Hello,

We sell CNC and automation parts online and want our own NEMA 34 two-phase hybrid stepper motor, for people who build routers, conveyors and robot axes. We expect to sell 30,000 a year at about $85 each, so it has to leave the factory for $38 or less.

It must suit the usual drivers: 1.8° a full step, 6 A a phase, 48 to 80 V, and four loose leads at least 250 mm long. We'll advertise 8.5 N·m holding and 6 N·m at low speed, and customers will run it up to 1,000 rpm. Belts and couplings load the shaft with 220 N sideways, 20 mm from the mounting face, and with 60 N along it, either way.

Customers' brackets take an 86 mm square flange, a pilot of Ø73 × 1.6 mm, and M6 bolts through Ø6.5 holes on a 69.6 mm square, with the bolt heads on the motor's side. Their pulleys need a Ø14 h6 shaft that stands out 37 mm, with two flats at right angles, each 25 mm long and leaving 13 mm across. Behind the face there is 140 mm of room, and apart from the leads nothing may stand more than 5 mm outside the flange's outline. Parcel rates jump at 5 kg, so stay below that.

The motor sits in a dry machine at up to 40 °C and may hold full current for hours. The windings must stay within class B, 130 °C.

Returns eat our margin. Motors come back with leads torn off inside, or with a rotor that rubs after a fall. A 50 N pull on the leads must not reach an electrical joint, and the packed motor must still turn freely after a 0.8 m drop.

The maker is a small-motor factory. It will pay for one set of tools, which must also serve other lengths of this frame. It assembles by hand and has no fixtures for handling magnetised rotors.

Regards

**Design reasoning**

**What the motor has to withstand**

1. *Load cases.* The bearings' centres lie 9.5 and 114 mm behind the mounting face, 104.5 mm apart. The 220 N belt load acts 29.5 mm ahead of the front one. That bearing carries 220 × 134 / 104.5 = 282 N and the rear one 62 N. The other cases are 8.5 N·m of torque, 60 N along the shaft, hours of holding at 6 A, and a dropped parcel.

**Filling an 86 mm square with steel**

2. *The stator stack is the outer wall.* It is 85.8 mm square and 92 mm long, clamped between two 17 mm caps, so the body is 126 mm. A round stator in an aluminium tube loses: a 3 mm tube wall would leave 42.9 − 3 − 37.5 = 2.4 mm of yoke. The yoke carries half the flux of a 10 mm pole stem and so needs 5 mm. It has about 5.4 mm along the flat sides. A housing cast in one with a cap also loses, since each length would need its own die. Here another length needs no new die: it takes a different number of sheets and magnets, with its own shaft, screws, liners and coils.

3. *The corners belong to the customer's bolts.* Stack and caps step in by 14 mm at each corner, which leaves about 0.7 mm round a 10 mm M6 socket head. Four M4 × 115 tie screws therefore stand beside the corners. Their heads lie 0.8 mm below the mounting face, and about 9 mm of thread engages in the rear cap. At 1.3 N·m each pulls 1.3 / (0.2 × 0.004) = 1.6 kN. Friction of 0.15 at a 40 mm radius then holds 39 N·m against the 8.5 N·m reaction.

**Torque within 140 mm and 5 kg**

4. *Fifty rotor teeth and eight poles.* 50 teeth × 4 phase states give 200 steps. Poles at 45° lie 6.25 tooth pitches apart, so each stands a quarter pitch on from the last. Each pole has six teeth at 6.9° against the rotor's 7.2°. They don't all line up at once, which smooths the torque at a small cost in peak.

5. *Three magnet sets.* Each set is a 2.5 mm NdFeB ring between two 12.5 mm toothed cores. One set with cores of the same total length would ask one magnet to feed three times the teeth. I estimate about 9 N·m holding for three sets. Two would give two thirds of that, 6 N·m. A fourth adds 29.5 mm, which makes the body 155.5 mm long and, at 4.3 kg per 126 mm, takes the mass past 5 kg.

6. *All magnets point the same way.* One axial pulse can then magnetise the closed motor, and nobody handles a live rotor. Magnets that alternate would save the two aluminium spacers, but one pulse can't set them. The shaft is stainless 303, because a magnetic one would short the magnets.

7. *One rotor sheet for both polarities.* Its key lies a quarter pitch from a tooth gap. A core that is turned over stands half a tooth, 3.6°, on from one that isn't.

**Keeping a 0.08 mm air gap**

8. *Spigots centre the caps.* Tie screws alone could let a cap shift by 0.25 mm in their Ø4.5 holes, more than the gap. A Ø49.97 spigot on each cap enters the honed Ø50 bore instead. Spigot play gives 0.015 mm of offset and bearing-seat play 0.010 mm. The belt load bends the Ø18.96 shaft by 0.064 × 6,490 N·mm × 104.5² / EI, about 0.004 mm. That leaves about 0.05 mm for run-out, bearing play and magnetic pull.

9. *Bearings.* A Ø14 shaft end leads to a 15 mm bore: two shielded 6202 ZZ C3. With 93 N of spring and 60 N of load along the shaft, the front one's equivalent load is 0.56 × 282 + 1.8 × 153 = 433 N. A catalogue dynamic rating of about 7.7 kN then gives some 90,000 hours at 1,000 rpm. Both are pressed on the shaft and slide in the caps.

10. *A spring takes up the play.* A wave washer behind the rear bearing pushes the rotor forward on to the front seat, with an estimated 93 N against the 60 N load. If a fall pushes harder, the shim lands on a shoulder after 0.2 mm. The rotor has 1.5 mm behind it, and the washer can't be flattened. Two fixed bearings would leave no room for the shaft to grow when hot.

**Heat at standstill**

11. *Wire.* Each coil has 25 turns of 1.0 mm wire, and four in series make a phase. 22.6 m of wire gives 0.0172 × 22.6 / 0.785 = 0.50 Ω. Both phases make 2 × 6² × 0.5 = 36 W when cold, and about 47 W at 100 °C. The exposed stack and the flange carry it away. Slot liners of only 0.35 mm polyester, and varnish, help it out of the copper.

**Leads that survive a tug**

12. *A board joins the coils.* Loose wiring would need ten sleeved joints, sorted by hand. A ring-shaped FR4 board takes all sixteen coil ends, which clips on the rear insulator hold in place. Its copper tracks aren't in the model yet, and must be laid out for 6 A.

13. *Cord takes the pull.* The leads lie on the board and are tied down through it before they turn out through a rubber grommet. Rim, board, lead and cord reach 8 + 1.6 + 2.4 + 0.8 = 12.8 mm from the stack, and the insulating ring's face lies at 13 mm. The leads leave sideways, so they take no length behind the motor.

**Making it at 30,000 a year**

- Caps: die-cast A380, with machining only on fits, faces and holes. Milling from solid would cost too much time and metal. Stack face, spigot and bearing seat are turned in one set-up. The front cap's pilot and mounting face are finished last, from the spigot.
- Sheets: 0.5 mm M400-50A from a progressive die. The rotor sheet comes out of the stator sheet's middle, which saves buying its steel. Half-sheared pegs lock the stacks. The bore is honed and the rotor ground.
- Shaft: turned, milled and ground.
- Spacers: stamped from aluminium 5052.
- Insulators: moulded in PA6-GF30, with draft.
- Liners: polyester in the slot's shape, cut to length.
- Coils: enamelled copper wire, wound in place. Board: etched and routed FR4.
- Insulating ring and label: die-cut polyester. Grommet: moulded EPDM.
- Bought: magnets, bearings, washers, shims, screws, cord and leads.

**Assembly and service**

1. Fit liners and insulators to the stack, wind the coils and varnish them.
2. Stake the board on its pins, solder coil ends and leads, and tie the leads down.
3. Slide cores, magnets and spacers on the shaft and bond them. Grind the rotor, then press on the bearings.
4. Lay insulating ring, wave washer and shim in the rear cap. The shim is chosen from 1 to 2 mm, to suit each stack's length.
5. Slide in the grommet, which already hangs on the leads, seat the stator, and lower the rotor on a guide pin through the rear cap's centre hole.
6. Fit the front cap and tighten the screws crosswise.
7. Magnetise, test and label.

A returned motor is exchanged whole, since opening it means handling a magnetised rotor.

**Check against the brief**

- NEMA 34 face, shaft end and flats: met, with an 86 mm flange, Ø73 × 1.6 mm pilot, Ø6.5 holes on 69.6 mm, and a Ø14 shaft 37 mm out with 25 mm flats that leave 13 mm. Its h6 tolerance is missing from the model and must go on the drawing.
- 1.8°, four leads: met. The leads are about 300 mm or longer outside the motor.
- Length 140 mm: met, 126 mm.
- 5 mm outside the flange: met, 2.4 mm at the grommet. The leads need room to bend beyond that.
- Under 5 kg: 4.3 kg by estimate, to be weighed. That leaves 0.7 kg for the packing.
- 8.5 N·m holding at 6 A: to be tested; estimate about 9 N·m.
- 6 N·m at low speed: to be tested; estimate 6 to 6.7 N·m, a thin margin. If it falls short, cores and stack must grow into the 14 mm of length left.
- 1,000 rpm on 48 to 80 V: to be tested. I expect only about 2 N·m there on 80 V, and less on 48 V. The buyer must say what torque is needed.
- 220 N sideways: met for shaft and bearings, with 21 MPa of bending and 14 MPa of twist in the shaft's front undercut. Tripled for its sharp corners, they combine to 97 MPa, against a fatigue limit of about 240 MPa for 303. That the rotor stays clear of the bore under this load is to be tested.
- 60 N along the shaft: to be tested with the real washer. If it is weaker than estimated, the rotor can move back by about 0.2 mm, plus the bearings' own play.
- Class B at 40 °C: to be tested; estimate 90 to 100 °C on a metal bracket.
- 50 N lead pull and 0.8 m drop: to be tested.
- One set of tools for other lengths: met. Caps, sheets, insulators, board and grommet stay the same.
- No magnetised rotor to handle: met, since the closed motor is magnetised. That one pulse saturates all three magnets is to be tested.
- $38: not costed; parts and tools must be priced before release. The missing housing, the die-cast caps and the shared sheet steel serve it.

Still open: without current the shaft holds only about 0.2 N·m, so a vertical axis needs a brake, and this motor has none. The buyer has to choose between a version with a brake and a warning to customers. The bearings have shields, not seals, which suits a dry machine only.

design.py (build123d, millimetres) builds the pieces and their assembly, and ends with product, the parts list, where each made piece names the folder of its shop programs. Its other words: bodies: what moves as one, the first standing still; joins: how the copies of a body hold; joints: a tree, each at 0 in the pose drawn; flexible: thin and springy; cables: drawn only; order: each copy with the way it comes from, and how far; show: about six seconds of the product at work; stands: false if it is held, hung or bolted down; mounted: what a wall, door or bench holds; set: formed after fitting; part_of: the larger machine; in_place: wound, tied or threaded where it sits; carries: the load of its use; yearly: how many are made in a year; spec: the ratings, loads, sizes and flows of such a product; drives: what moves each axis; tools: tool points with their payload. Part 1 of 2:

FILE: design.py
"""NEMA 34 two-phase hybrid stepper motor: 126 mm body, 1.8 degrees, 6 A, four flying leads."""

from math import cos, radians, sin, tan

from build123d import *


# Body
SIDE = 85.8
FLANGE_SIDE = 86
CAP_LENGTH = 17
STACK_LENGTH = 92
RECESS = 14
RECESS_R = 6.5
CORNER_R = 3.5
SEAM_AT, SEAM_WIDTH, SEAM_DEPTH = 16, 3, 0.2  # shallow notches in each sheet, which make lines along the stack
LABEL_SIZE, LABEL_R, LABEL_T, LABEL_AT = (30, 16), 2.5, 0.1, 67

# NEMA 34 mounting face
BOLT_SQUARE, BOLT_HOLE, BOLT_CHAMFER = 69.6, 6.5, 0.4
PILOT_D, PILOT_HEIGHT = 73, 1.6
FLANGE_T = 10
DISH_D, DISH_FLOOR_D, DISH_DEPTH = 53.5, 50.5, 1.4
SHAFT_HOLE = 18
EDGE_BREAK = 0.3

# Tie screws, JIS B 1111 M4 on GB/T 93 spring washers
TIE_AT = (-38.3, 24.5)
TIE_D, TIE_PITCH = 4, 0.7
TIE_LENGTH, TIE_THREAD, TIE_HOLE = 115, 25, 4.5
TAP_DRILL, TAP_DEPTH = 3.3, 12
HEAD_D, HEAD_HEIGHT, HEAD_CROWN = 7, 2.6, 0.9
LOCK_BORE, LOCK_SECTION = 4.1, 1.1
POCKET_WIDTH, POCKET_DEPTH, POCKET_LIP_R = 8.4, 4.5, 1.5

# Die-cast caps; z runs outward from the face that bears on the stack
OUTER_DRAFT, CORE_DRAFT, PIN_DRAFT = 1, 2.5, 2
FACE_STOCK, BORE_STOCK = 0.8, 0.4
CAST_R, REAR_EDGE_R = 0.8, 1
HOLLOW, HOLLOW_R = 39.7, 6  # octagonal room for the coil ends, to its flats
FRONT_FLOOR, FRONT_FLOOR_R = 13, 4
REAR_FLOOR, REAR_FLOOR_R = 14, 1.5
SPIGOT_D, SPIGOT_HEIGHT, SPIGOT_ROOT = 49.97, 1.5, 0.5  # centres the cap in the stator bore
SEAT_D = 35.02  # H7 for a 6202 outer ring, which slides
RELIEF_D, RELIEF_DEPTH = 28, 0.5  # behind the front seat, it clears the inner ring
WELL_D, WELL_DEPTH = 32, 1.8  # behind the rear seat, it holds the wave washer, and its shoulder stops the shim
LEAD_IN = 0.5  # chamfers and small radii

# Grommet
LEAD_D = 2.4
LEAD_AT, LEAD_HOLE = 7.7, 6
GROMMET_WIDTH, GROMMET_REACH, GROMMET_LAP, GROMMET_T, GROMMET_R = 13.5, 13.5, 1.3, 2.5, 5
NOTCH_WIDTH, NOTCH_DEPTH, NOTCH_R = 10, 12, 4
GROMMET_LIP_T, GROMMET_LIP, GROMMET_SQUEEZE = 0.8, 0.8, 0.2

# Laminations
SHEET_T = 0.5
PEG_D, PEG_HEIGHT, PEG_GRIP = 2.5, 0.25, 0.02  # half-sheared interlocks
POLES, POLE_TEETH, POLE_PITCH = 8, 6, 6.9
BORE, AIR_GAP = 50, 0.08  # bore honed, rotor ground
YOKE, STEM, SHOE_BACK, SLOT_MOUTH = 37.5, 10, 27.6, 3.3
SLOT_R, SLOT_END_R = 0.8, 3
GAP_WIDTH, GAP_POINT, GAP_R = 2, 2.8, 0.5  # a tooth gap is a vee with a rounded root
STATOR_PEG_CIRCLE, ROTOR_PEG_CIRCLE, ROTOR_PEGS = 77, 36, 4
ROTOR_TEETH, CORE_SHEETS, ROTOR_SETS = 50, 25, 3
CORE_BORE, KEY_WIDTH, KEY_HEIGHT = 19, 5, 1.5  # each rotor sheet has a key in its bore
MAGNET_D, MAGNET_BORE, MAGNET_T = 46, 19.2, 2.5
SPACER_D, SPACER_T = 32, 2  # parts the south core of one set from the north core of the next
END_GAP = 1  # rotor to front boss

# Shaft; z runs forward from the mounting face
SHAFT_D, SHAFT_OUT = 14, 37
FLAT_ACROSS, FLAT_LENGTH = 13, 25
SHAFT_CHAMFER, SHAFT_ANGLE = 0.7, 14
CENTRE_D = 2.6
CENTRE_DRILL, CENTRE_DEPTH = 1.25, 3.5
JOURNAL_D, COLLAR_D = 15.005, 21  # k5 journals
CORE_SEAT_D = 18.96  # the cores slide on and are bonded
KEYWAY_WIDTH, KEYWAY_DEPTH, KEYWAY_FLARE = 5.04, 1.7, (0.5, 1.5)  # its mouth flares so wide and so long
UNDERCUT_WIDTH, UNDERCUT_D = 2, 14.5
TAIL_INSET = 1

# Ball bearing 6202 ZZ C3 with its wave washer and DIN 988 shim
BEARING_BORE, BEARING_D, BEARING_WIDTH, INNER_RING_D = 15, 35, 11, 21.4
OUTER_RING_BORE, BALL_CIRCLE, BALL_D = 29, 25, 6
WAVE_D, WAVE_BORE, WAVE_T, WAVE_FITTED, WAVE_PRESS, WAVES = 31.5, 25, 0.5, 2, 0.2, 3
SHIM_D, SHIM_BORE, SHIM_T = 34.9, 25, 1.5
SHIELD_T = 0.5

# Winding and insulation; z runs outward from the end of the stack
LINER_T, LINER_PLAY = 0.35, 0.02
CUFF = 0.8  # the liners stand so far out of the stack, and the insulators lie on feet of that height
TONGUE_AT, TONGUE_WIDTH, TONGUE_LENGTH, MOULD_DRAFT = 37.2, 6.6, 4, 0.5  # in each slot's far corner, clear of the wire
PLATE, PLATE_T, SADDLE_R = 38.6, 1.2, 1
RIM_T, RIM_HEIGHT, RIM_NOTCH = 1.2, 8, (10, 3.5)
GUARD_D, GUARD_T, PLATE_BORE = 53.8, 1.2, 53
CLIP_T, CLIP_REACH, CLIP_SLIT = 1, 0.5, 1.04  # a clip's cheeks reach so far past the middle of its wire
POST_D, POST_CIRCLE, POST_ANGLES = 3.2, 77.8, (22.5, 157.5, 247.5, 292.5)
PIN_D, STAKE_D, STAKE_HEIGHT = 2, 3.6, 1
COPPER_D, WIRE_D = 1, 1.1  # bare, and over the enamel: IEC 60317 grade 2 is 1.094 at most
WIRE_PITCH, LAYERS, LAYER_PLACES = 1.15, 4, 7
RING, RING_BORE, RING_T = 37.3, 56, 1  # self-adhesive, on the rear cap's floor

# Connection board
BOARD, BOARD_R, BOARD_BORE, BOARD_T = 38.4, 4, 53.8, 1.6
BOARD_NOTCH = (15, 30.2, 4.5)  # width, radius of its floor, and the corner that is left for a track
PIN_HOLE, TAIL_HOLE, PAD_HOLE, TAIL_OUT = 2.2, 1.4, 1.4, 0.8
PAD_CIRCLE, LEAD_PADS = 58, {"red": -22.5, "yellow": 22.5, "green": 202.5, "blue": 157.5}  # each over a slot's mouth
LEAD_LANES = (32.2, 34.6)  # two leads lie side by side on the bare board, between the inner and the outer solder joints
LACING_D, LACING_HOLE, LACING_AT, LACING_ANGLES = 0.8, 1.2, (29.9, 36.9), (67.5, 112.5)

# Sizes that follow from those above
AXIS_HEIGHT = FLANGE_SIDE / 2
BODY_LENGTH = 2 * CAP_LENGTH + STACK_LENGTH
STACK_REAR = -CAP_LENGTH - STACK_LENGTH
STATOR_SHEETS = round(STACK_LENGTH / SHEET_T)
POLE_ANGLE = 360 / POLES
ROTOR_D = BORE - 2 * AIR_GAP
CORE_LENGTH = CORE_SHEETS * SHEET_T
SET_LENGTH = 2 * CORE_LENGTH + MAGNET_T
ROTOR_FRONT = -CAP_LENGTH - SPIGOT_HEIGHT - END_GAP
SET_PITCH = SET_LENGTH + SPACER_T
FRONT_SHOULDER = -CAP_LENGTH + FRONT_FLOOR - BEARING_WIDTH
REAR_SHOULDER = STACK_REAR - REAR_FLOOR + WAVE_FITTED + SHIM_T + BEARING_WIDTH
KEYWAY_END = ROTOR_FRONT + LEAD_IN
FRONT_STEP = FRONT_SHOULDER + BEARING_WIDTH + LEAD_IN
REAR_STEP = REAR_SHOULDER - BEARING_WIDTH - LEAD_IN
SHAFT_TAIL = -BODY_LENGTH + TAIL_INSET
BOARD_TOP = RIM_HEIGHT + BOARD_T
TAIL_END = BOARD_TOP + TAIL_OUT
LEAD_LEVEL = BOARD_TOP + LEAD_D / 2
INSULATION = LINER_PLAY + LINER_T
PLATE_TOP = CUFF + PLATE_T
FRONT_SEAT = (FRONT_FLOOR, RELIEF_D, RELIEF_DEPTH)  # the seat's depth, and the step behind it
REAR_SEAT = (REAR_FLOOR - WELL_DEPTH, WELL_D, WELL_DEPTH)
ON_FLOOR = (Align.CENTER, Align.CENTER, Align.MIN)


def turned(x, y, angle):
    """The point (x, y) turned about the motor's axis."""
    a = radians(angle)
    return x * cos(a) - y * sin(a), x * sin(a) + y * cos(a)


BOLTS = [turned(BOLT_SQUARE / 2, BOLT_SQUARE / 2, 90 * k) for k in range(4)]
FRONT_TIES = [turned(*TIE_AT, 90 * k) for k in range(4)]
REAR_TIES = [(-x, y) for x, y in FRONT_TIES]


def rounded(corners):
    """A face through corners (x, y, radius)."""
    with BuildSketch(mode=Mode.PRIVATE) as sketch:
        with BuildLine():
            FilletPolyline([c[:2] for c in corners], radius=[c[2] for c in corners], close=True)
        make_face()
    face = sketch.face()
    return face if face.normal_at().Z > 0 else -face


def octagon(apothem, radius):
    """Corners of an octagon with a flat behind each pole."""
    return [(*turned(apothem, apothem * tan(radians(POLE_ANGLE / 2)), POLE_ANGLE * k), radius) for k in range(POLES)]


def body_corners(side, seams=False):
    """The square with recessed corners that stack and caps share."""
    half, step = side / 2, side / 2 - RECESS
    quarter = [(half, step, CORNER_R), (step, step, RECESS_R), (step, half, CORNER_R)]
    if seams:
        notch = [(-SEAM_WIDTH / 2, 0), (-SEAM_WIDTH / 4, SEAM_DEPTH), (SEAM_WIDTH / 4, SEAM_DEPTH), (SEAM_WIDTH / 2, 0)]
        quarter = [(half - deep, at + along, 0) for at in (-SEAM_AT, SEAM_AT) for along, deep in notch] + quarter
    return [(*turned(x, y, 90 * k), r) for k in range(4) for x, y, r in quarter]


def slot_corners(inset=0, yoke=YOKE):
    """A winding slot that lies along +x, from behind one shoe round the yoke to the other."""
    half = POLE_ANGLE / 2
    stem, yoke, back = STEM / 2 + inset, yoke - inset, SHOE_BACK + inset
    root = (back - stem * sin(radians(half))) / cos(radians(half))
    side = [(*turned(root, stem, -half), SLOT_R - inset), (*turned(yoke, stem, -half), SLOT_R - inset)]
    return side + [(yoke / cos(radians(half)), 0, SLOT_END_R - inset)] + [(x, -y, r) for x, y, r in reversed(side)]


def open_slot(inset=0, yoke=YOKE):
    """The slot with its mouth into the bore."""
    back, inner = SHOE_BACK + inset, BORE / 2 - 1
    lip = [(inner, -SLOT_MOUTH / 2, 0), (back, -SLOT_MOUTH / 2, 0)]
    return lip + slot_corners(inset, yoke) + [(x, -y, r) for x, y, r in reversed(lip)]


def tooth_gap(radius, way, over=0.2):
    """The gap between two teeth on +x, cut outward (1) or inward (-1) from that radius."""
    wide = GAP_WIDTH / 2 * (1 + over / GAP_POINT)
    return [(radius - way * over, -wide, 0), (radius + way * GAP_POINT, 0, GAP_R), (radius - way * over, wide, 0)]


STATOR_GAP_ANGLES = [POLE_ANGLE * k + POLE_PITCH * (i - (POLE_TEETH - 2) / 2) for k in range(POLES) for i in range(POLE_TEETH - 1)]
# The key lies on +y, a quarter pitch from a tooth gap: a core that is turned over stands half a tooth on from one that isn't.
ROTOR_GAP_ANGLES = [90 + 360 / ROTOR_TEETH * (k + 0.25) for k in range(ROTOR_TEETH)]
KEY_CORNERS = [(side * KEY_WIDTH / 2, y, r) for side, y, r in (
    (1, CORE_BORE / 2 - KEY_HEIGHT, EDGE_BREAK), (1, CORE_BORE / 2 + 1, 0), (-1, CORE_BORE / 2 + 1, 0), (-1, CORE_BORE / 2 - KEY_HEIGHT, EDGE_BREAK))]
STATOR_PEG_SPOTS = [turned(STATOR_PEG_CIRCLE / 2, 0, POLE_ANGLE * k) for k in range(POLES)]
ROTOR_PEG_SPOTS = [turned(ROTOR_PEG_CIRCLE / 2, 0, 360 / ROTOR_PEGS * k) for k in range(ROTOR_PEGS)]


def stator_profile():
    with BuildSketch(mode=Mode.PRIVATE) as sketch:
        add(rounded(body_corners(SIDE, seams=True)))
        Circle(BORE / 2, mode=Mode.SUBTRACT)
        slot, gap = rounded(open_slot()), rounded(tooth_gap(BORE / 2, 1))
        with PolarLocations(0, POLES, POLE_ANGLE / 2):
            add(slot, mode=Mode.SUBTRACT)
        with Locations([Rot(0, 0, angle) for angle in STATOR_GAP_ANGLES]):
            add(gap, mode=Mode.SUBTRACT)
        with Locations(FRONT_TIES + REAR_TIES):
            Circle(TIE_HOLE / 2, mode=Mode.SUBTRACT)
    return sketch.sketch


def keyed_bore():
    with BuildSketch(mode=Mode.PRIVATE) as sketch:
        Circle(CORE_BORE / 2)
        add(rounded(KEY_CORNERS), mode=Mode.SUBTRACT)
    return sketch.sketch


def rotor_profile():
    with BuildSketch(mode=Mode.PRIVATE) as sketch:
        Circle(ROTOR_D / 2)
        gap = rounded(tooth_gap(ROTOR_D / 2, -1))
        with Locations([Rot(0, 0, angle) for angle in ROTOR_GAP_ANGLES]):
            add(gap, mode=Mode.SUBTRACT)
        add(keyed_bore(), mode=Mode.SUBTRACT)
    return sketch.sketch


def lamination(profile, pegs, end):
    """One sheet. Its pegs are pressed into the pits of the next; an end sheet has them pierced out."""
    with BuildPart() as sheet:
        extrude(profile, SHEET_T)
        with Locations(pegs):
            Cylinder(PEG_D / 2, SHEET_T if end else PEG_HEIGHT, align=ON_FLOOR, mode=Mode.SUBTRACT)
        if not end:
            with Locations([(x, y, SHEET_T) for x, y in pegs]):
                Cylinder((PEG_D + PEG_GRIP) / 2, PEG_HEIGHT, align=ON_FLOOR)
    return sheet.part


def make_stator_sheet():
    return lamination(stator_profile(), STATOR_PEG_SPOTS, end=False)


def make_stator_end_sheet():
    return lamination(stator_profile(), STATOR_PEG_SPOTS, end=True)


def make_rotor_sheet():
    return lamination(rotor_profile(), ROTOR_PEG_SPOTS, end=False)


def make_rotor_end_sheet():
    """Its ground chamfer leads the rotor into the bore."""
    tip = ROTOR_D / 2
    with BuildPart() as sheet:
        add(lamination(rotor_profile(), ROTOR_PEG_SPOTS, end=True))
        add(spun([(tip - EDGE_BREAK, SHEET_T), (tip + SHEET_T, -EDGE_BREAK), (tip + SHEET_T, SHEET_T)]), mode=Mode.SUBTRACT)
    return sheet.part


def lean(length, angle):
    return length * tan(radians(angle))


def spun(points):
    """The solid that an outline of (radius, z) sweeps about the axis."""
    with BuildPart(mode=Mode.PRIVATE) as part:
        with BuildSketch(Plane.XZ):
            Polygon(*points, align=None)
        revolve(axis=Axis.Z)
    return part.part


def cap_hollow(floor, floor_r):
    """The cored room round the bearing boss."""
    top = -SPIGOT_HEIGHT - BORE_STOCK
    boss = SPIGOT_D / 2 + BORE_STOCK
    with BuildPart(mode=Mode.PRIVATE) as room:
        extrude(Pos(0, 0, top) * rounded(octagon(HOLLOW + lean(-top, CORE_DRAFT), HOLLOW_R)), floor - top, taper=CORE_DRAFT)
        with Locations((0, 0, top)):
            Cone(boss, boss + lean(floor - top, CORE_DRAFT), floor - top, align=ON_FLOOR, mode=Mode.SUBTRACT)
        fillet(room.faces().sort_by(Axis.Z)[-1].outer_wire().edges(), floor_r)
        fillet(room.faces().sort_by(Axis.Z)[-1].inner_wires()[0].edges(), REAR_FLOOR_R)
    return room.part


def cap_boss(floor, step_d, step):
    """The bearing boss as cast, and the core of its seat and shaft hole."""
    top = -SPIGOT_HEIGHT - BORE_STOCK
    boss, seat, hole = SPIGOT_D / 2 + BORE_STOCK, SEAT_D / 2 - BORE_STOCK / 2, SHAFT_HOLE / 2 - BORE_STOCK
    deep, out = floor - BORE_STOCK, CAP_LENGTH + PILOT_HEIGHT
    well = step_d / 2 - BORE_STOCK
    behind = [(well, deep), (well - lean(step, CORE_DRAFT), deep + step), (hole, deep + step)] if step > CAST_R else [(hole, deep)]
    solid = spun([(0, top), (boss, top), (boss + lean(-top, CORE_DRAFT), 0), (0, 0)])
    core = spun([(0, top), (seat, top), (seat - lean(deep - top, CORE_DRAFT), deep), *behind, (hole - lean(out - deep, CORE_DRAFT), out), (0, out)])
    corners = [max(core.edges().filter_by_position(Axis.Z, z - 0.1, z + 0.1), key=lambda edge: edge.length) for z in {z for _, z in behind}]
    return solid, core.fillet(CAST_R, corners)


def cap_turning(floor, step_d, step):
    """What the lathe takes from the inside: stack face, spigot, bearing seat, the step behind it and the shaft hole."""
    spigot, seat, hole = SPIGOT_D / 2, SEAT_D / 2, SHAFT_HOLE / 2
    clear, far, out = -SPIGOT_HEIGHT - 2, SIDE, CAP_LENGTH + PILOT_HEIGHT + 1
    return spun([
        (0, clear), (far, clear), (far, 0), (spigot + 3, 0), (spigot + 3, SPIGOT_ROOT), (spigot, SPIGOT_ROOT),
        (spigot, LEAD_IN - SPIGOT_HEIGHT), (spigot - LEAD_IN, -SPIGOT_HEIGHT),
        (seat + LEAD_IN, -SPIGOT_HEIGHT), (seat, LEAD_IN - SPIGOT_HEIGHT), (seat, floor),
        (step_d / 2, floor), (step_d / 2, floor + step), (hole, floor + step), (hole, out), (0, out)])


def screw_pockets():
    """Four pockets that break through the flange's edge, with rounded lips."""
    x, y = TIE_AT
    rim, half = -FLANGE_SIDE / 2, POCKET_WIDTH / 2 - lean(POCKET_DEPTH / 2, CORE_DRAFT)
    with BuildPart(mode=Mode.PRIVATE) as pockets:
        with BuildSketch(Plane.XY.offset(CAP_LENGTH - POCKET_DEPTH)):
            with BuildLine():
                wall = Line((x, y + half), (rim + POCKET_LIP_R, y + half))
                lip = JernArc(wall @ 1, wall % 1, POCKET_LIP_R + 0.5, -60)
                run_out = PolarLine(lip @ 1, POCKET_WIDTH / 2, direction=lip % 1)
                Line(run_out @ 1, ((run_out @ 1).X, y))
                mirror(about=Plane.XZ.offset(-y))
                ThreePointArc((x, y + half), (x + half, y), (x, y - half))
            make_face()
        extrude(amount=POCKET_DEPTH + FACE_STOCK, taper=-CORE_DRAFT)
        fillet(pockets.edges().group_by(Axis.Z)[0].sort_by(Axis.X)[1:], LEAD_IN)
        pocket = pockets.part
        with PolarLocations(0, 3, 90, 270):
            add(pocket)
    return pockets.part


def core_pins(spots, d, start, end):
    """Tapered pins that core holes a little under the size d, to which half are drilled later."""
    root = d / 2 - BORE_STOCK / 2
    return [Pos(x, y) * spun([(0, start), (root, start), (root - lean(abs(end - start), PIN_DRAFT), end), (0, end)]) for x, y in spots]


def front_casting():
    """The front cap as it leaves the die, parted at the mounting face."""
    boss, core = cap_boss(*FRONT_SEAT)
    pilot, top = PILOT_D / 2 + BORE_STOCK, CAP_LENGTH + PILOT_HEIGHT
    with BuildPart(mode=Mode.PRIVATE) as cap:
        with BuildSketch(Plane.XY.offset(CAP_LENGTH)) as flange:
            RectangleRounded(FLANGE_SIDE, FLANGE_SIDE, CORNER_R)
        extrude(flange.sketch, -FLANGE_T, taper=OUTER_DRAFT)
        fillet(cap.edges().group_by(Axis.Z)[0], CAST_R)
        extrude(flange.sketch, FACE_STOCK, taper=OUTER_DRAFT)
        extrude(Pos(0, 0, CAP_LENGTH) * rounded(body_corners(FLANGE_SIDE)), -CAP_LENGTH - BORE_STOCK, taper=OUTER_DRAFT)
        add(spun([(0, CAP_LENGTH), (pilot + lean(PILOT_HEIGHT, CORE_DRAFT), CAP_LENGTH), (pilot, top), (0, top)]))
        add(spun([(0, top - DISH_DEPTH), (DISH_FLOOR_D / 2, top - DISH_DEPTH), (DISH_D / 2, top), (0, top)]), mode=Mode.SUBTRACT)
        dish = [e for e in cap.edges().filter_by(GeomType.CIRCLE) if DISH_FLOOR_D - 0.1 < 2 * e.radius < DISH_D + 0.1]
        fillet(dish, DISH_DEPTH)
        add(screw_pockets(), mode=Mode.SUBTRACT)
        add(cap_hollow(FRONT_FLOOR, FRONT_FLOOR_R), mode=Mode.SUBTRACT)
        add(core_pins(BOLTS, BOLT_HOLE, CAP_LENGTH - FLANGE_T, CAP_LENGTH + FACE_STOCK), mode=Mode.SUBTRACT)
        add(core_pins(FRONT_TIES, TIE_HOLE, -BORE_STOCK, CAP_LENGTH - POCKET_DEPTH), mode=Mode.SUBTRACT)
        add(core_pins(REAR_TIES, TIE_HOLE, -BORE_STOCK, FRONT_FLOOR), mode=Mode.SUBTRACT)  # blind, to thin the spare lobes
        add(boss)
        add(core, mode=Mode.SUBTRACT)
    return cap.part


def make_front_cap():
    pilot, top = PILOT_D / 2, CAP_LENGTH + PILOT_HEIGHT
    with BuildPart() as cap:
        add(front_casting())
        add(cap_turning(*FRONT_SEAT), mode=Mode.SUBTRACT)
        add(spun([(pilot, CAP_LENGTH), (SIDE, CAP_LENGTH), (SIDE, top), (pilot - EDGE_BREAK, top), (pilot, top - EDGE_BREAK)]), mode=Mode.SUBTRACT)
        with Locations([(x, y, CAP_LENGTH) for x, y in BOLTS]):
            CounterSinkHole(BOLT_HOLE / 2, BOLT_HOLE / 2 + BOLT_CHAMFER, counter_sink_angle=90)
        with Locations(FRONT_TIES):
            Hole(TIE_HOLE / 2)
    return cap.part


def notch_corners(grow=0, start=0):
    """The lead notch, seen along the leads: x across, and the cap's z."""
    half, deep, slope = NOTCH_WIDTH / 2 + grow, NOTCH_DEPTH + grow, tan(radians(CORE_DRAFT))
    side = [(half - slope * start, start, 0), (half - slope * deep, deep, NOTCH_R + grow)]
    return side + [(-x, z, r) for x, z, r in reversed(side)]


def lead_notch():
    with BuildPart(mode=Mode.PRIVATE) as notch:
        extrude(Plane.XZ.offset(-SIDE) * rounded(notch_corners(start=-FACE_STOCK)), SIDE - HOLLOW + 2)
    return notch.part


def rear_casting():
    """The rear cap as it leaves the die, parted at the stack face."""
    boss, core = cap_boss(*REAR_SEAT)
    outline = rounded(body_corners(SIDE))
    with BuildPart(mode=Mode.PRIVATE) as cap:
        extrude(outline, CAP_LENGTH, taper=OUTER_DRAFT)
        fillet(cap.edges().group_by(Axis.Z)[-1], REAR_EDGE_R)
        extrude(outline, -FACE_STOCK, taper=OUTER_DRAFT)
        add(cap_hollow(REAR_FLOOR, REAR_FLOOR_R), mode=Mode.SUBTRACT)
        add(lead_notch(), mode=Mode.SUBTRACT)
        add(core_pins(FRONT_TIES, TIE_HOLE, -FACE_STOCK, FRONT_FLOOR), mode=Mode.SUBTRACT)  # blind, to thin the spare lobes
        add(boss)
        add(core, mode=Mode.SUBTRACT)
    return cap.part


def make_rear_cap():
    with BuildPart() as cap:
        add(rear_casting())
        add(cap_turning(*REAR_SEAT), mode=Mode.SUBTRACT)  # the shaft's tail ends in the centre hole
        with Locations(REAR_TIES):
            Hole(TAP_DRILL / 2)
            Cylinder(TIE_D / 2, TAP_DEPTH, align=ON_FLOOR, mode=Mode.SUBTRACT)
    return cap.part


def shaft_outline():
    """The shaft's turned outline as (diameter, z), from the output end to the tail."""
    c, e = SHAFT_CHAMFER, EDGE_BREAK
    return [
        (SHAFT_D - 2 * c, SHAFT_OUT), (SHAFT_D, SHAFT_OUT - c), (SHAFT_D, FRONT_STEP + LEAD_IN), (JOURNAL_D, FRONT_STEP - LEAD_IN),
        (JOURNAL_D, FRONT_SHOULDER), (COLLAR_D - 2 * e, FRONT_SHOULDER), (COLLAR_D, FRONT_SHOULDER - e), (COLLAR_D, ROTOR_FRONT),
        (CORE_SEAT_D, ROTOR_FRONT), (CORE_SEAT_D, REAR_SHOULDER + 1), (CORE_SEAT_D - 2 * e, REAR_SHOULDER), (JOURNAL_D, REAR_SHOULDER),
        (JOURNAL_D, REAR_STEP + LEAD_IN), (SHAFT_D, REAR_STEP - LEAD_IN), (SHAFT_D, SHAFT_TAIL + c), (SHAFT_D - 2 * c, SHAFT_TAIL)]


def make_shaft():
    with BuildPart() as shaft:
        with BuildSketch(Plane.XZ):
            Polygon((0, SHAFT_OUT), *[(d / 2, z) for d, z in shaft_outline()], (0, SHAFT_TAIL), align=None)
            with Locations((UNDERCUT_D / 2, FRONT_SHOULDER), (UNDERCUT_D / 2, REAR_SHOULDER - UNDERCUT_WIDTH)):
                Rectangle(1, UNDERCUT_WIDTH, align=Align.MIN, mode=Mode.SUBTRACT)
        revolve(axis=Axis.Z)
        with Locations(Pos(0, 0, SHAFT_OUT), Pos(0, 0, SHAFT_TAIL) * Rot(180, 0, 0)):
            CounterSinkHole(CENTRE_DRILL / 2, CENTRE_D / 2, CENTRE_DEPTH, 60)
        with BuildSketch(Plane.XY.offset(SHAFT_OUT)):
            with PolarLocations(FLAT_ACROSS - SHAFT_D / 2, 2, 90, 180):
                Rectangle(SHAFT_D, SHAFT_D, align=(Align.MIN, Align.CENTER))
        extrude(amount=-FLAT_LENGTH, mode=Mode.SUBTRACT)
        half, (flare, flare_length) = KEYWAY_WIDTH / 2, KEYWAY_FLARE
        with BuildSketch(Plane.XZ.offset(KEYWAY_DEPTH - CORE_SEAT_D / 2)):  # the keyway's round end lies in the collar
            with BuildLine():
                Polyline((0, REAR_SHOULDER), (half + flare, REAR_SHOULDER), (half, REAR_SHOULDER + flare_length), (half, KEYWAY_END))
                mirror(about=Plane.YZ)
                ThreePointArc((half, KEYWAY_END), (0, KEYWAY_END + half), (-half, KEYWAY_END))
            make_face()
        extrude(amount=-COLLAR_D / 2, mode=Mode.SUBTRACT)
    return shaft.part


def wire_spot(place, flank, layer):
    """Where a wire lies beside the pole on +x. Places count from the shoe out to the yoke, and layers from the stem."""
    return (YOKE - INSULATION - (LAYER_PLACES - place + 0.5) * WIRE_PITCH, flank * (STEM / 2 + INSULATION + (layer + 0.5) * WIRE_PITCH))


COIL_START, COIL_FINISH = wire_spot(0, 1, 0), wire_spot(LAYER_PLACES, -1, LAYERS)
POSTS = [turned(POST_CIRCLE / 2, 0, angle) for angle in POST_ANGLES]


def end_frame():
    """What both insulators share. The plate covers the liners' ends and is flush with their faces, so the wire lies on the liners all the way."""
    inside = YOKE - INSULATION
    far_corner = Pos(TONGUE_AT + STEM / 2, 0) * Face.make_rect(STEM, TONGUE_WIDTH)
    with BuildSketch(mode=Mode.PRIVATE) as corner:
        add(rounded(slot_corners(INSULATION)))
        add(far_corner, mode=Mode.INTERSECT)
    with BuildSketch(mode=Mode.PRIVATE) as window:
        Polygon(*[(x, y) for x, y, _ in slot_corners(INSULATION)], align=None)
        add(far_corner, mode=Mode.SUBTRACT)
        Circle(GUARD_D / 2 + GUARD_T, mode=Mode.SUBTRACT)
        with Locations((GUARD_D / 2, 0)):
            Rectangle(4 * GUARD_T, SLOT_MOUTH)
    with BuildPart(mode=Mode.PRIVATE) as frame:
        with BuildSketch(Plane.XY.offset(CUFF)):
            add(rounded(octagon(PLATE, SLOT_END_R + 1)))
            Circle(PLATE_BORE / 2, mode=Mode.SUBTRACT)
            with PolarLocations(0, POLES, POLE_ANGLE / 2):
                add(window.sketch, mode=Mode.SUBTRACT)
        extrude(amount=PLATE_T)
        with BuildSketch(Plane.YZ.offset(inside)):  # the wire bends over rounded edges
            with Locations((0, PLATE_TOP)):
                Rectangle(STEM + 2 * INSULATION, SADDLE_R, align=(Align.CENTER, Align.MAX))
                RectangleRounded(STEM + 2 * INSULATION, 3 * SADDLE_R, SADDLE_R, align=(Align.CENTER, Align.MAX), mode=Mode.SUBTRACT)
        saddle = extrude(amount=-(LAYER_PLACES + 1) * WIRE_PITCH, mode=Mode.PRIVATE)
        with PolarLocations(0, POLES):
            add(saddle, mode=Mode.SUBTRACT)

        with BuildSketch():  # a foot on each pole, between the liners' cuffs
            add(rounded(octagon(PLATE, SLOT_END_R + 1)))
            Circle(PLATE_BORE / 2, mode=Mode.SUBTRACT)
            with PolarLocations(0, POLES, POLE_ANGLE / 2):
                add(rounded(open_slot(yoke=2 * PLATE)), mode=Mode.SUBTRACT)
        extrude(amount=CUFF)
        tongue = extrude(Pos(0, 0, CUFF) * corner.sketch, -CUFF - TONGUE_LENGTH, taper=MOULD_DRAFT, mode=Mode.PRIVATE)
        tongue = tongue.chamfer(EDGE_BREAK, None, tongue.edges().group_by(Axis.Z)[0])
        with PolarLocations(0, POLES, POLE_ANGLE / 2):
            add(tongue)

        with BuildSketch(Plane.XY.offset(PLATE_TOP)):
            add(rounded(octagon(inside + RIM_T, SLOT_END_R - INSULATION + RIM_T)))
            add(rounded(octagon(inside, SLOT_END_R - INSULATION)), mode=Mode.SUBTRACT)
        extrude(amount=RIM_HEIGHT - PLATE_TOP, taper=MOULD_DRAFT)
        with BuildSketch(Plane.XY.offset(PLATE_TOP)):  # a guard on each shoe
            Circle(GUARD_D / 2 + GUARD_T)
            Circle(GUARD_D / 2, mode=Mode.SUBTRACT)
            with PolarLocations(GUARD_D / 2, POLES, POLE_ANGLE / 2):
                Rectangle(4 * GUARD_T, SLOT_MOUTH + 1, mode=Mode.SUBTRACT)
        extrude(amount=RIM_HEIGHT - PLATE_TOP, taper=MOULD_DRAFT)
    return frame.part


def wire_clip(at, way):
    """Two cheeks that grip a coil's tail, up to the board. They open outward (1) from the guard or inward (-1) from the rim."""
    back = CLIP_SLIT / 2 + CLIP_T
    with BuildPart(mode=Mode.PRIVATE) as clip:
        with BuildSketch(Plane.XY.offset(CUFF)):
            with Locations(Pos(*at) * Rot(0, 0, 90 - 90 * way) * Pos(CLIP_REACH, 0)):
                Rectangle(back + CLIP_REACH, 2 * back, align=(Align.MAX, Align.CENTER))
                SlotCenterToCenter(2 * CLIP_REACH, CLIP_SLIT, mode=Mode.SUBTRACT)
        extrude(amount=RIM_HEIGHT - CUFF, taper=MOULD_DRAFT)
    return clip.part


def make_front_insulator():
    with BuildPart() as frame:
        add(end_frame())
    return frame.part


def insulator_moulding(pin_length):
    """The rear frame, with a clip for each coil tail, a notch for the leads, and posts with pins for the board."""
    with BuildPart(mode=Mode.PRIVATE) as frame:
        add(end_frame())
        clips = [wire_clip(COIL_START, 1), wire_clip(COIL_FINISH, -1)]
        with PolarLocations(0, POLES):
            add(clips)
        with Locations((0, YOKE, RIM_HEIGHT)):
            Box(RIM_NOTCH[0], 4 * RIM_T, 2 * RIM_NOTCH[1], mode=Mode.SUBTRACT)
        with Locations([(x, y, PLATE_TOP) for x, y in POSTS]):
            Cone(POST_D / 2, POST_D / 2 - lean(RIM_HEIGHT - PLATE_TOP, MOULD_DRAFT), RIM_HEIGHT - PLATE_TOP, align=ON_FLOOR)
        with Locations([(x, y, RIM_HEIGHT) for x, y in POSTS]):
            Cone(PIN_D / 2, PIN_D / 2 - lean(pin_length, MOULD_DRAFT), pin_length, align=ON_FLOOR)
    return frame.part


def make_insulator():
    """Its pins are heat-staked over the board."""
    with BuildPart() as frame:
        add(insulator_moulding(BOARD_T))
        with Locations([(x, y, BOARD_TOP) for x, y in POSTS]):
            Cylinder(STAKE_D / 2, STAKE_HEIGHT, align=ON_FLOOR)
        fillet(frame.edges().group_by(Axis.Z)[-1], LEAD_IN)
    return frame.part


def make_slot_liner():
    with BuildPart() as liner:
        with BuildSketch():
            add(rounded(slot_corners(LINER_PLAY)))
            add(rounded(open_slot(INSULATION)), mode=Mode.SUBTRACT)
        extrude(amount=STACK_LENGTH + 2 * CUFF)
    return liner.part


def coil_corners():
    """The wire's way round the pole on +x as (corner, bend radius, step sideways in that bend), from the start tail to the finish tail.

    It steps to the next place in the two bends at the front end, and out to the next layer across the rear end.
    The place behind the shoe is left to the start tail, and the last turn crosses over the coil to the yoke.
    """
    def corner(place, flank, layer, level, rear, step=0):
        high = PLATE_TOP + (level + 0.5) * WIRE_PITCH
        bend = SADDLE_R + (level + 0.5 if level < LAYERS else LAYERS / 2) * WIRE_PITCH
        return Vector(*wire_spot(place, flank, layer), high if rear else -STACK_LENGTH - high), bend, Vector(step * WIRE_PITCH, 0, 0)

    turns = [(0, 0), (1, 0)]
    for layer in range(LAYERS):
        places = range(LAYER_PLACES - 1, 0, -1) if layer % 2 else range(2, LAYER_PLACES + 1)
        turns += [(place, layer) for place in places]
    turns[-1] = (LAYER_PLACES, LAYERS)
    way = []
    for (last_place, last_layer), (place, layer) in zip(turns, turns[1:]):
        first_layer, step = (layer, (place - last_place) / 2) if layer < LAYERS else (last_layer, 0)
        way += [corner(last_place, 1, first_layer, last_layer, True), corner(last_place, 1, first_layer, layer, False, step)]
        way += [corner(place - step, -1, layer, layer, False, step), corner(place, -1, layer, layer, True)]
    return [(Vector(*COIL_START, TAIL_END), 0, Vector()), *way[1:-1], (Vector(*COIL_FINISH, TAIL_END), 0, Vector())]


def coil_runs():
    """Each straight run as (heading, length), with the radius and the step of the bend that ends it."""
    corners = coil_corners()
    return [((b - a - step_a).normalized(), (b - a - step_a).length - radius_a - radius_b, radius_b, step_b)
            for (a, radius_a, step_a), (b, radius_b, step_b) in zip(corners, corners[1:])]


def make_coil():
    runs, steps = coil_runs(), 4
    section = Plane((*COIL_START, TAIL_END), x_dir=(1, 0, 0), z_dir=runs[0][0]) * Circle(WIRE_D / 2).face()
    with BuildPart() as coil:
        lengths = []
        for k, (heading, length, radius, step) in enumerate(runs):
            lengths.append(extrude(section, length, mode=Mode.PRIVATE))
            section = Pos(heading * length) * section
            if radius:
                out = runs[k + 1][0]
                axis = Axis(section.center() + out * radius, heading.cross(out))
                sections = [Pos(step * i / steps) * section.rotate(axis, 90 * i / steps) for i in range(steps + 1)]
                lengths.append(loft(sections, mode=Mode.PRIVATE) if step.length else revolve(section, axis, 90, mode=Mode.PRIVATE))
                section = sections[-1]
        add(lengths[0].fuse(*lengths[1:], glue=True), clean=False)
    return coil.part


def board_corners():
    """The board's outline, with a notch through which the leads rise."""
    half, (floor, corner) = BOARD_NOTCH[0] / 2, BOARD_NOTCH[1:]
    outline = octagon(BOARD, BOARD_R)
    return outline[:2] + [(half, BOARD, 0.5), (half, floor, 1), (corner - half, floor, 1), (-half, floor + corner + 0.5, 1), (-half, BOARD, 0.5)] + outline[2:]


def make_board():
    with BuildPart() as board:
        with BuildSketch():
            add(rounded(board_corners()))
            Circle(BOARD_BORE / 2, mode=Mode.SUBTRACT)
        extrude(amount=BOARD_T)
        with Locations([turned(*tail, POLE_ANGLE * k) for k in range(POLES) for tail in (COIL_START, COIL_FINISH)]):
            Hole(TAIL_HOLE / 2)
        with Locations([turned(PAD_CIRCLE / 2, 0, angle) for angle in LEAD_PADS.values()]):
            Hole(PAD_HOLE / 2)
        with Locations(POSTS):
            Hole(PIN_HOLE / 2)
        with Locations([turned(radius, 0, angle) for angle in LACING_ANGLES for radius in LACING_AT]):
            Hole(LACING_HOLE / 2)
    return board.part


def make_lacing():
    """A loop of cord through two holes of the board and over two leads, which takes a pull off the solder."""
    cord, (inner, outer) = LACING_D / 2, LACING_AT
    under, over, top = RIM_HEIGHT - cord - 0.1, BOARD_TOP + cord, LEAD_LEVEL + LEAD_D / 2 + cord
    with BuildPart() as loop:
        with BuildLine(Plane.XZ) as way:
            FilletPolyline(
                (inner, under), (outer, under), (outer, over), (LEAD_LANES[1] + 1.2, top), (LEAD_LANES[0] - 1.2, top), (inner, over),
                radius=LACING_D, close=True)
        with BuildSketch(Plane(way.wire() @ 0, z_dir=way.wire() % 0)):
            Circle(cord)
        sweep(path=way.wire())
    return loop.part


def make_insulating_ring():
    with BuildPart() as ring:
        with BuildSketch():
            add(rounded(octagon(RING, HOLLOW_R)))
            Circle(RING_BORE / 2, mode=Mode.SUBTRACT)
        extrude(amount=RING_T)
    return ring.part


def make_grommet():
    """Lies as in the rear cap. Its neck is squeezed into the notch, and its flat side bears on the stack."""
    outside, inside = Plane.XZ.offset(-SIDE / 2), Plane.XZ.offset(-HOLLOW + lean(NOTCH_DEPTH + GROMMET_LIP, CORE_DRAFT))
    half = GROMMET_WIDTH / 2
    flange = [(half, -GROMMET_LAP, 1), (half, GROMMET_REACH, GROMMET_R), (-half, GROMMET_REACH, GROMMET_R), (-half, -GROMMET_LAP, 1)]
    with BuildPart() as grommet:
        extrude(outside * rounded(flange), -GROMMET_T)
        fillet(grommet.edges().group_by(Axis.Y)[-1], 0.5)
        extrude(outside * rounded(notch_corners(GROMMET_SQUEEZE)), SIDE / 2 - inside.origin.Y)
        extrude(inside * rounded(notch_corners(GROMMET_LIP, start=PLATE_TOP + 0.3)), GROMMET_LIP_T)
        with Locations(outside * Pos(0, LEAD_AT)):
            Hole(LEAD_HOLE / 2)
    return grommet.part


def make_label():
    with BuildPart() as label:
        with BuildSketch():
            RectangleRounded(*LABEL_SIZE, LABEL_R)
        extrude(amount=LABEL_T)
    return label.part


def washer(outside, bore, thickness):
    with BuildPart() as ring:
        Cylinder(outside / 2, thickness, align=ON_FLOOR)
        Hole(bore / 2)
    return ring.part


def make_magnet():
    return washer(MAGNET_D, MAGNET_BORE, MAGNET_T)


def make_spacer():
    return washer(SPACER_D, MAGNET_BORE, SPACER_T)


def make_shim():
    return washer(SHIM_D, SHIM_BORE, SHIM_T)


def make_inner_ring():
    with BuildPart() as ring:
        with BuildSketch(Plane.XZ) as section:
            with Locations((BEARING_BORE / 2, 0)):
                Rectangle((INNER_RING_D - BEARING_BORE) / 2, BEARING_WIDTH, align=Align.MIN)
            chamfer(section.vertices().group_by(Axis.X)[0], EDGE_BREAK)
            with Locations((BALL_CIRCLE / 2, BEARING_WIDTH / 2)):
                Circle(BALL_D / 2 + 0.03, mode=Mode.SUBTRACT)
        revolve(axis=Axis.Z)
    return ring.part


def make_outer_ring():
    shields = INNER_RING_D / 2 + 0.2
    with BuildPart() as ring:
        with BuildSketch(Plane.XZ) as section:
            with Locations((OUTER_RING_BORE / 2, 0)):
                Rectangle((BEARING_D - OUTER_RING_BORE) / 2, BEARING_WIDTH, align=Align.MIN)
            chamfer(section.vertices().group_by(Axis.X)[-1], LEAD_IN)
            with Locations((shields, EDGE_BREAK), (shields, BEARING_WIDTH - EDGE_BREAK - SHIELD_T)):
                Rectangle(OUTER_RING_BORE / 2 - shields, SHIELD_T, align=Align.MIN)
            with Locations((BALL_CIRCLE / 2, BEARING_WIDTH / 2)):
                Circle(BALL_D / 2)
        revolve(axis=Axis.Z)
    return ring.part


def make_wave_washer():
    """Three waves, 2.6 high when free: 93 N and 850 MPa as fitted, 124 N and 1,130 MPa when the shim meets its stop 0.2 further on."""
    swing, steps = (WAVE_FITTED + WAVE_PRESS - WAVE_T) / 2, 12 * WAVES
    with BuildPart() as spring:
        for half in (0, 180):
            for k in range(steps // 2 + 1):
                angle = half + 360 * k / steps
                with BuildSketch(Plane.XZ.rotated((0, 0, angle))):
                    with Locations(((WAVE_D + WAVE_BORE) / 4, WAVE_FITTED / 2 + swing * cos(radians(WAVES * angle)))):
                        Rectangle((WAVE_D - WAVE_BORE) / 2, WAVE_T)
            loft()
    return spring.part


def make_tie_screw():
    with BuildPart() as screw:
        with BuildSketch(Plane.XZ) as head:
            with BuildLine():
                side = Polyline((0, HEAD_HEIGHT), (0, 0), (HEAD_D / 2, 0), (HEAD_D / 2, HEAD_HEIGHT - HEAD_CROWN))
                TangentArc(side @ 0, side @ 1, tangent=(1, 0))
            make_face()
            fillet(head.vertices().group_by(Axis.X)[-1].sort_by(Axis.Y)[-1], HEAD_HEIGHT / 2)
        revolve(axis=Axis.Z)
        with BuildSketch(Plane.XY.offset(HEAD_HEIGHT)):  # cross recess H2
            Rectangle(4.2, 0.9)
            Rectangle(0.9, 4.2)
            Rectangle(1.6, 1.6, rotation=45)
        cross = extrude(amount=-2.2, mode=Mode.PRIVATE)
        add(cross & spun([(0, HEAD_HEIGHT), (2.1, HEAD_HEIGHT), (0.8, HEAD_HEIGHT - 2.2), (0, HEAD_HEIGHT - 2.2)]), mode=Mode.SUBTRACT)
        with Locations((0, 0, -TIE_LENGTH)):
            Cylinder(TIE_D / 2, TIE_LENGTH, align=ON_FLOOR)
        chamfer(screw.edges().sort_by(Axis.Z)[0], LEAD_IN)
    return screw.part


def make_spring_washer():
    with BuildPart() as ring:
        add(washer(LOCK_BORE + 2 * LOCK_SECTION, LOCK_BORE, LOCK_SECTION))
        Box(HEAD_D, EDGE_BREAK, HEAD_D, align=(Align.MIN, Align.CENTER, Align.CENTER), mode=Mode.SUBTRACT)
    return ring.part


# Frames: the shaft points along +x from the mounting face at x = 0
MOTOR = Location(Plane((0, 0, AXIS_HEIGHT), x_dir=(0, 1, 0), z_dir=(1, 0, 0)))
FRONT = MOTOR * Pos(0, 0, -CAP_LENGTH)
REAR = MOTOR * Pos(0, 0, STACK_REAR) * Rot(0, 180, 0)
ROTOR = MOTOR * Rot(0, 0, SHAFT_ANGLE)

# Three sets from the collar back, each a north core, a magnet and a south core that is turned over. All magnets point the same way.
# A core's frame lies on the outer face of its end sheet
SETS = [ROTOR * Pos(0, 0, ROTOR_FRONT - s * SET_PITCH) for s in range(ROTOR_SETS)]
CORES = [place * core for place in SETS for core in (Pos(), Pos(0, 0, -SET_LENGTH) * Rot(0, 180, 0))]
BEARINGS = [ROTOR * Pos(0, 0, FRONT_SHOULDER), ROTOR * Pos(0, 0, REAR_SHOULDER - BEARING_WIDTH)]

LOOSE_LEADS = {
    "red": [
        (-119, -1.5, 93), (-123, -1, 97), (-131, 1.5, 97.5), (-146, 16.5, 90), (-151, 23.5, 79.5), (-145, 23, 69.5),
        (-133.5, 19.5, 72.5), (-134, 14, 83.5), (-143, 9, 88.5), (-157.5, 12, 91.5), (-168, 25, 90.5), (-166.5, 38, 86),
        (-158.5, 46, 78.5), (-159, 48, 60.5), (-172.5, 46, 45.5), (-184.5, 44, 41.5), (-196, 44, 40), (-207, 44, 42),
        (-232, 44, 36), (-246, 40, 12), (-266, 34, 1.3), (-286, 30, 1.3)],
    "yellow": [
        (-116, -1.5, 93.5), (-120.5, -0.5, 98.5), (-130.5, 5, 98.5), (-145.5, 20, 90), (-151, 28.5, 78.5), (-145, 28, 70.5),
        (-136, 22.5, 72.5), (-137.5, 15.5, 81.5), (-148, 14.5, 85), (-158.5, 21, 85.5), (-163, 32, 85), (-157.5, 40, 83),
        (-150.5, 43, 77.5), (-152.5, 43, 61), (-167.5, 40, 47.5), (-181, 38, 38.5), (-190, 35, 27), (-201, 33, 24),
        (-214, 31, 17), (-228, 28, 5), (-248, 24, 1.3), (-272, 20, 1.3)],
    "blue": [
        (-120.5, 2, 95), (-124, 3.5, 98.5), (-138, 16, 97), (-149.5, 23.5, 90), (-154, 29.5, 78), (-146.5, 29.5, 68),
        (-134.5, 25.5, 72.5), (-137, 17.5, 84.5), (-146, 12, 87.5), (-160, 15, 88), (-170.5, 28, 86.5), (-167, 41, 83),
        (-160.5, 49, 74.5), (-162, 51, 57.5), (-174.5, 49, 43), (-187, 47, 38.5), (-198.5, 47, 36), (-209.5, 47, 39.5),
        (-230, 48, 40), (-247, 46, 15), (-268, 43, 1.3), (-286, 42, 1.3)],
    "green": [
        (-116.5, 2.5, 93), (-121.5, 5, 97), (-131, 9, 96), (-148, 27.5, 87.5), (-153.5, 32.5, 76), (-145, 30.5, 64.5),
        (-129.5, 19.5, 72), (-133, 12.5, 80.5), (-144, 9, 81.5), (-159.5, 14, 82), (-170.5, 28, 82.5), (-167.5, 42, 79),
        (-164, 51, 69.5), (-167, 54, 52.5), (-178, 52, 39), (-189.5, 50, 33), (-202, 50, 31), (-212, 50, 36.5),
        (-226, 52, 41), (-244, 54, 17), (-264, 54, 1.3), (-282, 55, 1.3)],
}


LEAD_RISES = {  # from the lacing to the grommet, in the rear cap's frame
    "red": [(8.5, 33.4, 11), (4.3, 34.5, 10.9), (1.4, 37.6, 9.3)],
    "yellow": [(7.9, 31, 11), (3.2, 32, 10), (0.8, 35.6, 8.1)],
    "green": [(-8.4, 33.9, 11.1), (-4.6, 35.6, 9.5), (-2, 37.3, 7.2)],
    "blue": [(-8.2, 31.2, 11.1), (-4.1, 32.9, 10.9), (-1.6, 35.8, 10)],
}


def spot(frame, x, y, z):
    return [round(v, 2) for v in (frame * Pos(x, y, z)).position]

def lead(colour, side, back, lane):
    """A lead from its pad along its lane on the board, up the notch and out through the grommet, in which the four lie two by two."""
    x, z = side * LEAD_D / 2, LEAD_AT + (back - 0.5) * LEAD_D
    pad, tie = LEAD_PADS[colour], LACING_ANGLES[side < 0]
    step = side * POLE_ANGLE / 4
    arch = [(*turned(PAD_CIRCLE / 2, 0, pad), BOARD_TOP), (*turned(PAD_CIRCLE / 2 + 1.9, 0, pad + step / 4), LEAD_LEVEL + 0.5)]
    along = [(*turned(LEAD_LANES[lane], 0, pad + step * k), LEAD_LEVEL) for k in range(1, round((tie - pad) / step) + 1)]
    inside = [*arch, *along, *LEAD_RISES[colour]]
    through = [["housing", spot(REAR, *point)] for point in inside]
    through += [["housing", spot(REAR, x, y, z), [0, 0, 1]] for y in (HOLLOW, SIDE / 2 + GROMMET_T)]
    through += [["housing", list(point)] for point in LOOSE_LEADS[colour]]
    return {"d": LEAD_D, "finish": f"{colour} plastic", "through": through}


def copies(piece, count, first=1):
    return [f"{piece}-{first + k}" for k in range(count)]


def one_by_one(names, way, travel):
    return [{"put": names[:1]}] + [{"put": [name], "from": way, "travel": travel} for name in names[1:]]


FORWARD, BACK = [1, 0, 0], [-1, 0, 0]
STACK = ["Stator end sheet-1", *copies("Stator sheet", STATOR_SHEETS - 1)]
CORE_STACKS = [[f"Rotor end sheet-{c + 1}", *copies("Rotor sheet", CORE_SHEETS - 1, c * (CORE_SHEETS - 1) + 1)] for c in range(len(CORES))]
COILS, LINERS, MAGNETS, SPACERS = copies("Coil", POLES), copies("Slot liner", POLES), copies("Magnet", ROTOR_SETS), copies("Spacer", ROTOR_SETS - 1)
INSULATORS = ["Front insulator-1", "Insulator-1"]
ON_SHAFT = [name for s, magnet in enumerate(MAGNETS) for name in (f"@core {2 * s + 1}", magnet, f"@core {2 * s + 2}", *SPACERS[s:s + 1])]

if __name__ == "__main__":
    stator_sheet, rotor_sheet, rotor_end_sheet = make_stator_sheet(), make_rotor_sheet(), make_rotor_end_sheet()
    liner, coil, magnet, spacer = make_slot_liner(), make_coil(), make_magnet(), make_spacer()
    inner_ring, outer_ring = make_inner_ring(), make_outer_ring()
    screw, spring_washer, lacing = make_tie_screw(), make_spring_washer(), make_lacing()
    assembly = Compound(children=[
        FRONT * make_front_cap(),  # Front cap-1
        REAR * make_rear_cap(),  # Rear cap-1
        FRONT * Pos(0, 0, -SHEET_T) * make_stator_end_sheet(),  # Stator end sheet-1
        *[FRONT * Pos(0, 0, -SHEET_T * (k + 1)) * stator_sheet for k in range(1, STATOR_SHEETS)],  # Stator sheet
        *[REAR * Pos(0, 0, -STACK_LENGTH - CUFF) * Rot(0, 0, POLE_ANGLE * (k + 0.5)) * liner for k in range(POLES)],  # Slot liner
        FRONT * make_front_insulator(),  # Front insulator-1
        REAR * make_insulator(),  # Insulator-1
        *[REAR * Rot(0, 0, POLE_ANGLE * k) * coil for k in range(POLES)],  # Coil
        REAR * Pos(0, 0, RIM_HEIGHT) * make_board(),  # Connection board-1
        *[REAR * Rot(0, 0, angle) * lacing for angle in LACING_ANGLES],  # Lacing
        REAR * Pos(0, 0, REAR_FLOOR - RING_T) * make_insulating_ring(),  # Insulating ring-1
        REAR * make_grommet(),  # Grommet-1
        ROTOR * make_shaft(),  # Shaft-1
        *[core * Pos(0, 0, -SHEET_T) * rotor_end_sheet for core in CORES],  # Rotor end sheet
        *[core * Pos(0, 0, -SHEET_T * (k + 1)) * rotor_sheet for core in CORES for k in range(1, CORE_SHEETS)],  # Rotor sheet
        *[place * Pos(0, 0, -CORE_LENGTH - MAGNET_T) * magnet for place in SETS],  # Magnet
        *[place * spacer for place in SETS[1:]],  # Spacer
        *[place * inner_ring for place in BEARINGS],  # Bearing inner ring
        *[place * outer_ring for place in BEARINGS],  # Bearing outer ring
        REAR * Pos(0, 0, REAR_FLOOR - WAVE_FITTED - SHIM_T) * make_shim(),  # Shim-1
        REAR * Pos(0, 0, REAR_FLOOR - WAVE_FITTED) * make_wave_washer(),  # Wave washer-1
        *[MOTOR * Pos(x, y, -POCKET_DEPTH) * spring_washer for x, y in FRONT_TIES],  # Spring washer
        *[MOTOR * Pos(x, y, LOCK_SECTION - POCKET_DEPTH) * Rot(0, 0, 30) * screw for x, y in FRONT_TIES],  # Tie screw
        Pos(-LABEL_AT, -SIDE / 2, AXIS_HEIGHT) * Rot(90, 0, 90) * make_label(),  # Label-1
    ])

product = {
    "name": "NEMA 34 hybrid stepper motor 86 x 126, 1.8 degrees, 6 A",
    "yearly": 30000,
    "pieces": {
        "Front cap": {"folder": "front_cap", "material": "aluminium A380", "finish": "aluminium"},
        "Rear cap": {"folder": "rear_cap", "material": "aluminium A380", "finish": "aluminium",
                     "threads": [{"male": False, "d": TIE_D, "pitch": TIE_PITCH, "from": [x, y, 0], "to": [x, y, TAP_DEPTH]} for x, y in REAR_TIES]},
        "Stator sheet": {"folder": "stator_sheet", "material": "electrical steel M400-50A", "finish": "black paint"},
        "Stator end sheet": {"folder": "stator_end_sheet", "material": "electrical steel M400-50A", "finish": "black paint"},
        "Rotor sheet": {"folder": "rotor_sheet", "material": "electrical steel M400-50A", "finish": "steel"},
        "Rotor end sheet": {"folder": "rotor_end_sheet", "material": "electrical steel M400-50A", "finish": "steel"},
        "Shaft": {"folder": "shaft", "material": "stainless steel 303", "finish": "stainless steel"},
        "Spacer": {"folder": "spacer", "material": "aluminium 5052-H32", "finish": "aluminium"},
        "Front insulator": {"folder": "front_insulator", "material": "PA6-GF30", "finish": "white plastic"},
        "Insulator": {"folder": "insulator", "material": "PA6-GF30", "finish": "white plastic", "set": True},
        "Slot liner": {"folder": "slot_liner", "material": "PET", "finish": "white plastic"},
        "Coil": {"folder": "coil", "material": "copper", "finish": "copper"},  # enamelled, and varnished after winding
        "Connection board": {"folder": "connection_board", "material": "FR4", "finish": "green plastic"},
        "Insulating ring": {"folder": "insulating_ring", "material": "PET", "finish": "white plastic"},
        "Grommet": {"folder": "grommet", "material": "rubber EPDM", "finish": "black rubber"},
        "Label": {"folder": "label", "material": "PET", "finish": "white plastic"},
        "Magnet": {"bought": "NdFeB ring magnet N38SH 46 x 19.2 x 2.5, axially oriented, nickel-plated, supplied unmagnetised", "material": "NdFeB", "finish": "nickel", "grams": 26},
        "Bearing inner ring": {"bought": "ball bearing 6202 ZZ C3, 15 x 35 x 11", "material": "bearing steel", "finish": "steel", "grams": 12},
        "Bearing outer ring": {"bought": "ball bearing 6202 ZZ C3, 15 x 35 x 11", "material": "bearing steel", "finish": "steel", "grams": 33},
        "Wave washer": {"bought": "bearing wave washer 25 x 31.5 x 0.5, 3 waves, free height 2.6", "material": "spring steel", "finish": "blackened steel", "flexible": True},
        # The shim is chosen from 1 to 2 thick in steps of 0.1, to set the wave washer's height on each stack.
        "Shim": {"bought": "DIN 988 shim washer 25 x 35 x 1.5", "material": "steel", "finish": "steel"},
        "Tie screw": {"bought": "JIS B 1111 pan head screw M4x115, cross recess", "material": "steel", "finish": "zinc steel",
                      "threads": [{"male": True, "d": TIE_D, "pitch": TIE_PITCH, "from": [0, 0, TIE_THREAD - TIE_LENGTH], "to": [0, 0, -TIE_LENGTH]}]},
        "Spring washer": {"bought": "GB/T 93 spring lock washer M4", "material": "spring steel", "finish": "zinc steel"},
        "Lacing": {"bought": "braided polyester lacing cord 0.8", "material": "fabric", "finish": "white fabric"},
    },
    "bodies": {
        "housing": ["Front cap-1", "Rear cap-1"],
        "rotor": ["Shaft-1", *sum(CORE_STACKS, []), *MAGNETS, *SPACERS, *copies("Bearing inner ring", 2)],
    },
    "joins": [
        *[[sheet, "Shaft-1", "glue"] for stack in CORE_STACKS for sheet in (stack[0], stack[-1])],
        *[[magnet, CORE_STACKS[2 * s + k][-1], "glue"] for s, magnet in enumerate(MAGNETS) for k in (0, 1)],
        *[[spacer, CORE_STACKS[2 * s + k][0], "glue"] for s, spacer in enumerate(SPACERS) for k in (1, 2)],
        *[[ring, "Shaft-1", "press"] for ring in copies("Bearing inner ring", 2)],
        *[[coil, insulator, "linked"] for coil in COILS for insulator in INSULATORS],
        ["Insulator-1", "Connection board-1", "stake"],
        *[[coil, "Connection board-1", "solder"] for coil in COILS],
        *[[cord, "Connection board-1", "tie"] for cord in copies("Lacing", 2)],
        ["Insulating ring-1", "Rear cap-1", "glue"],
        ["Label-1", f"Stator sheet-{round((LABEL_AT - CAP_LENGTH) / SHEET_T)}", "glue"],  # it sticks to all 32 sheets under it
    ],
    "joints": [{"name": "shaft", "type": "hinge", "on": "housing", "moves": "rotor", "at": [0, 0, AXIS_HEIGHT], "axis": FORWARD}],
    # 50 teeth and 4 phase states give 200 steps a turn. With 100 turns a phase and 6 A in both, it holds about 9 N m (8.5 is its rating) and steps slowly against 6.
    "drives": [{"joint": "shaft", "by": [STACK[STATOR_SHEETS // 2], CORE_STACKS[2][1]], "rated": 6, "peak": 8.5, "speed": 6000, "brake": False}],
    "tools": [{"on": "Shaft-1", "at": [20, 0, AXIS_HEIGHT], "payload_kg": 22}],
    # Supply: an outside chopper driver on 48 to 80 V DC, with one H-bridge a phase, regulates 6 A. It also stops the motor.
    # Phase A, 0.5 ohm: red lead, coils 1, 3, 5 and 7 in series with every second one reversed, green lead.
    # Phase B, 0.5 ohm: yellow lead, coils 2, 8, 6 and 4 likewise, blue lead.
    # The leads are 18 AWG. There is no brake, encoder, sensor or fan. The fuse is the driver's, and the frame is earthed through its flange.
    "cables": [lead("red", 1, 1, 1), lead("yellow", 1, 0, 0), lead("green", -1, 0, 1), lead("blue", -1, 1, 0)],
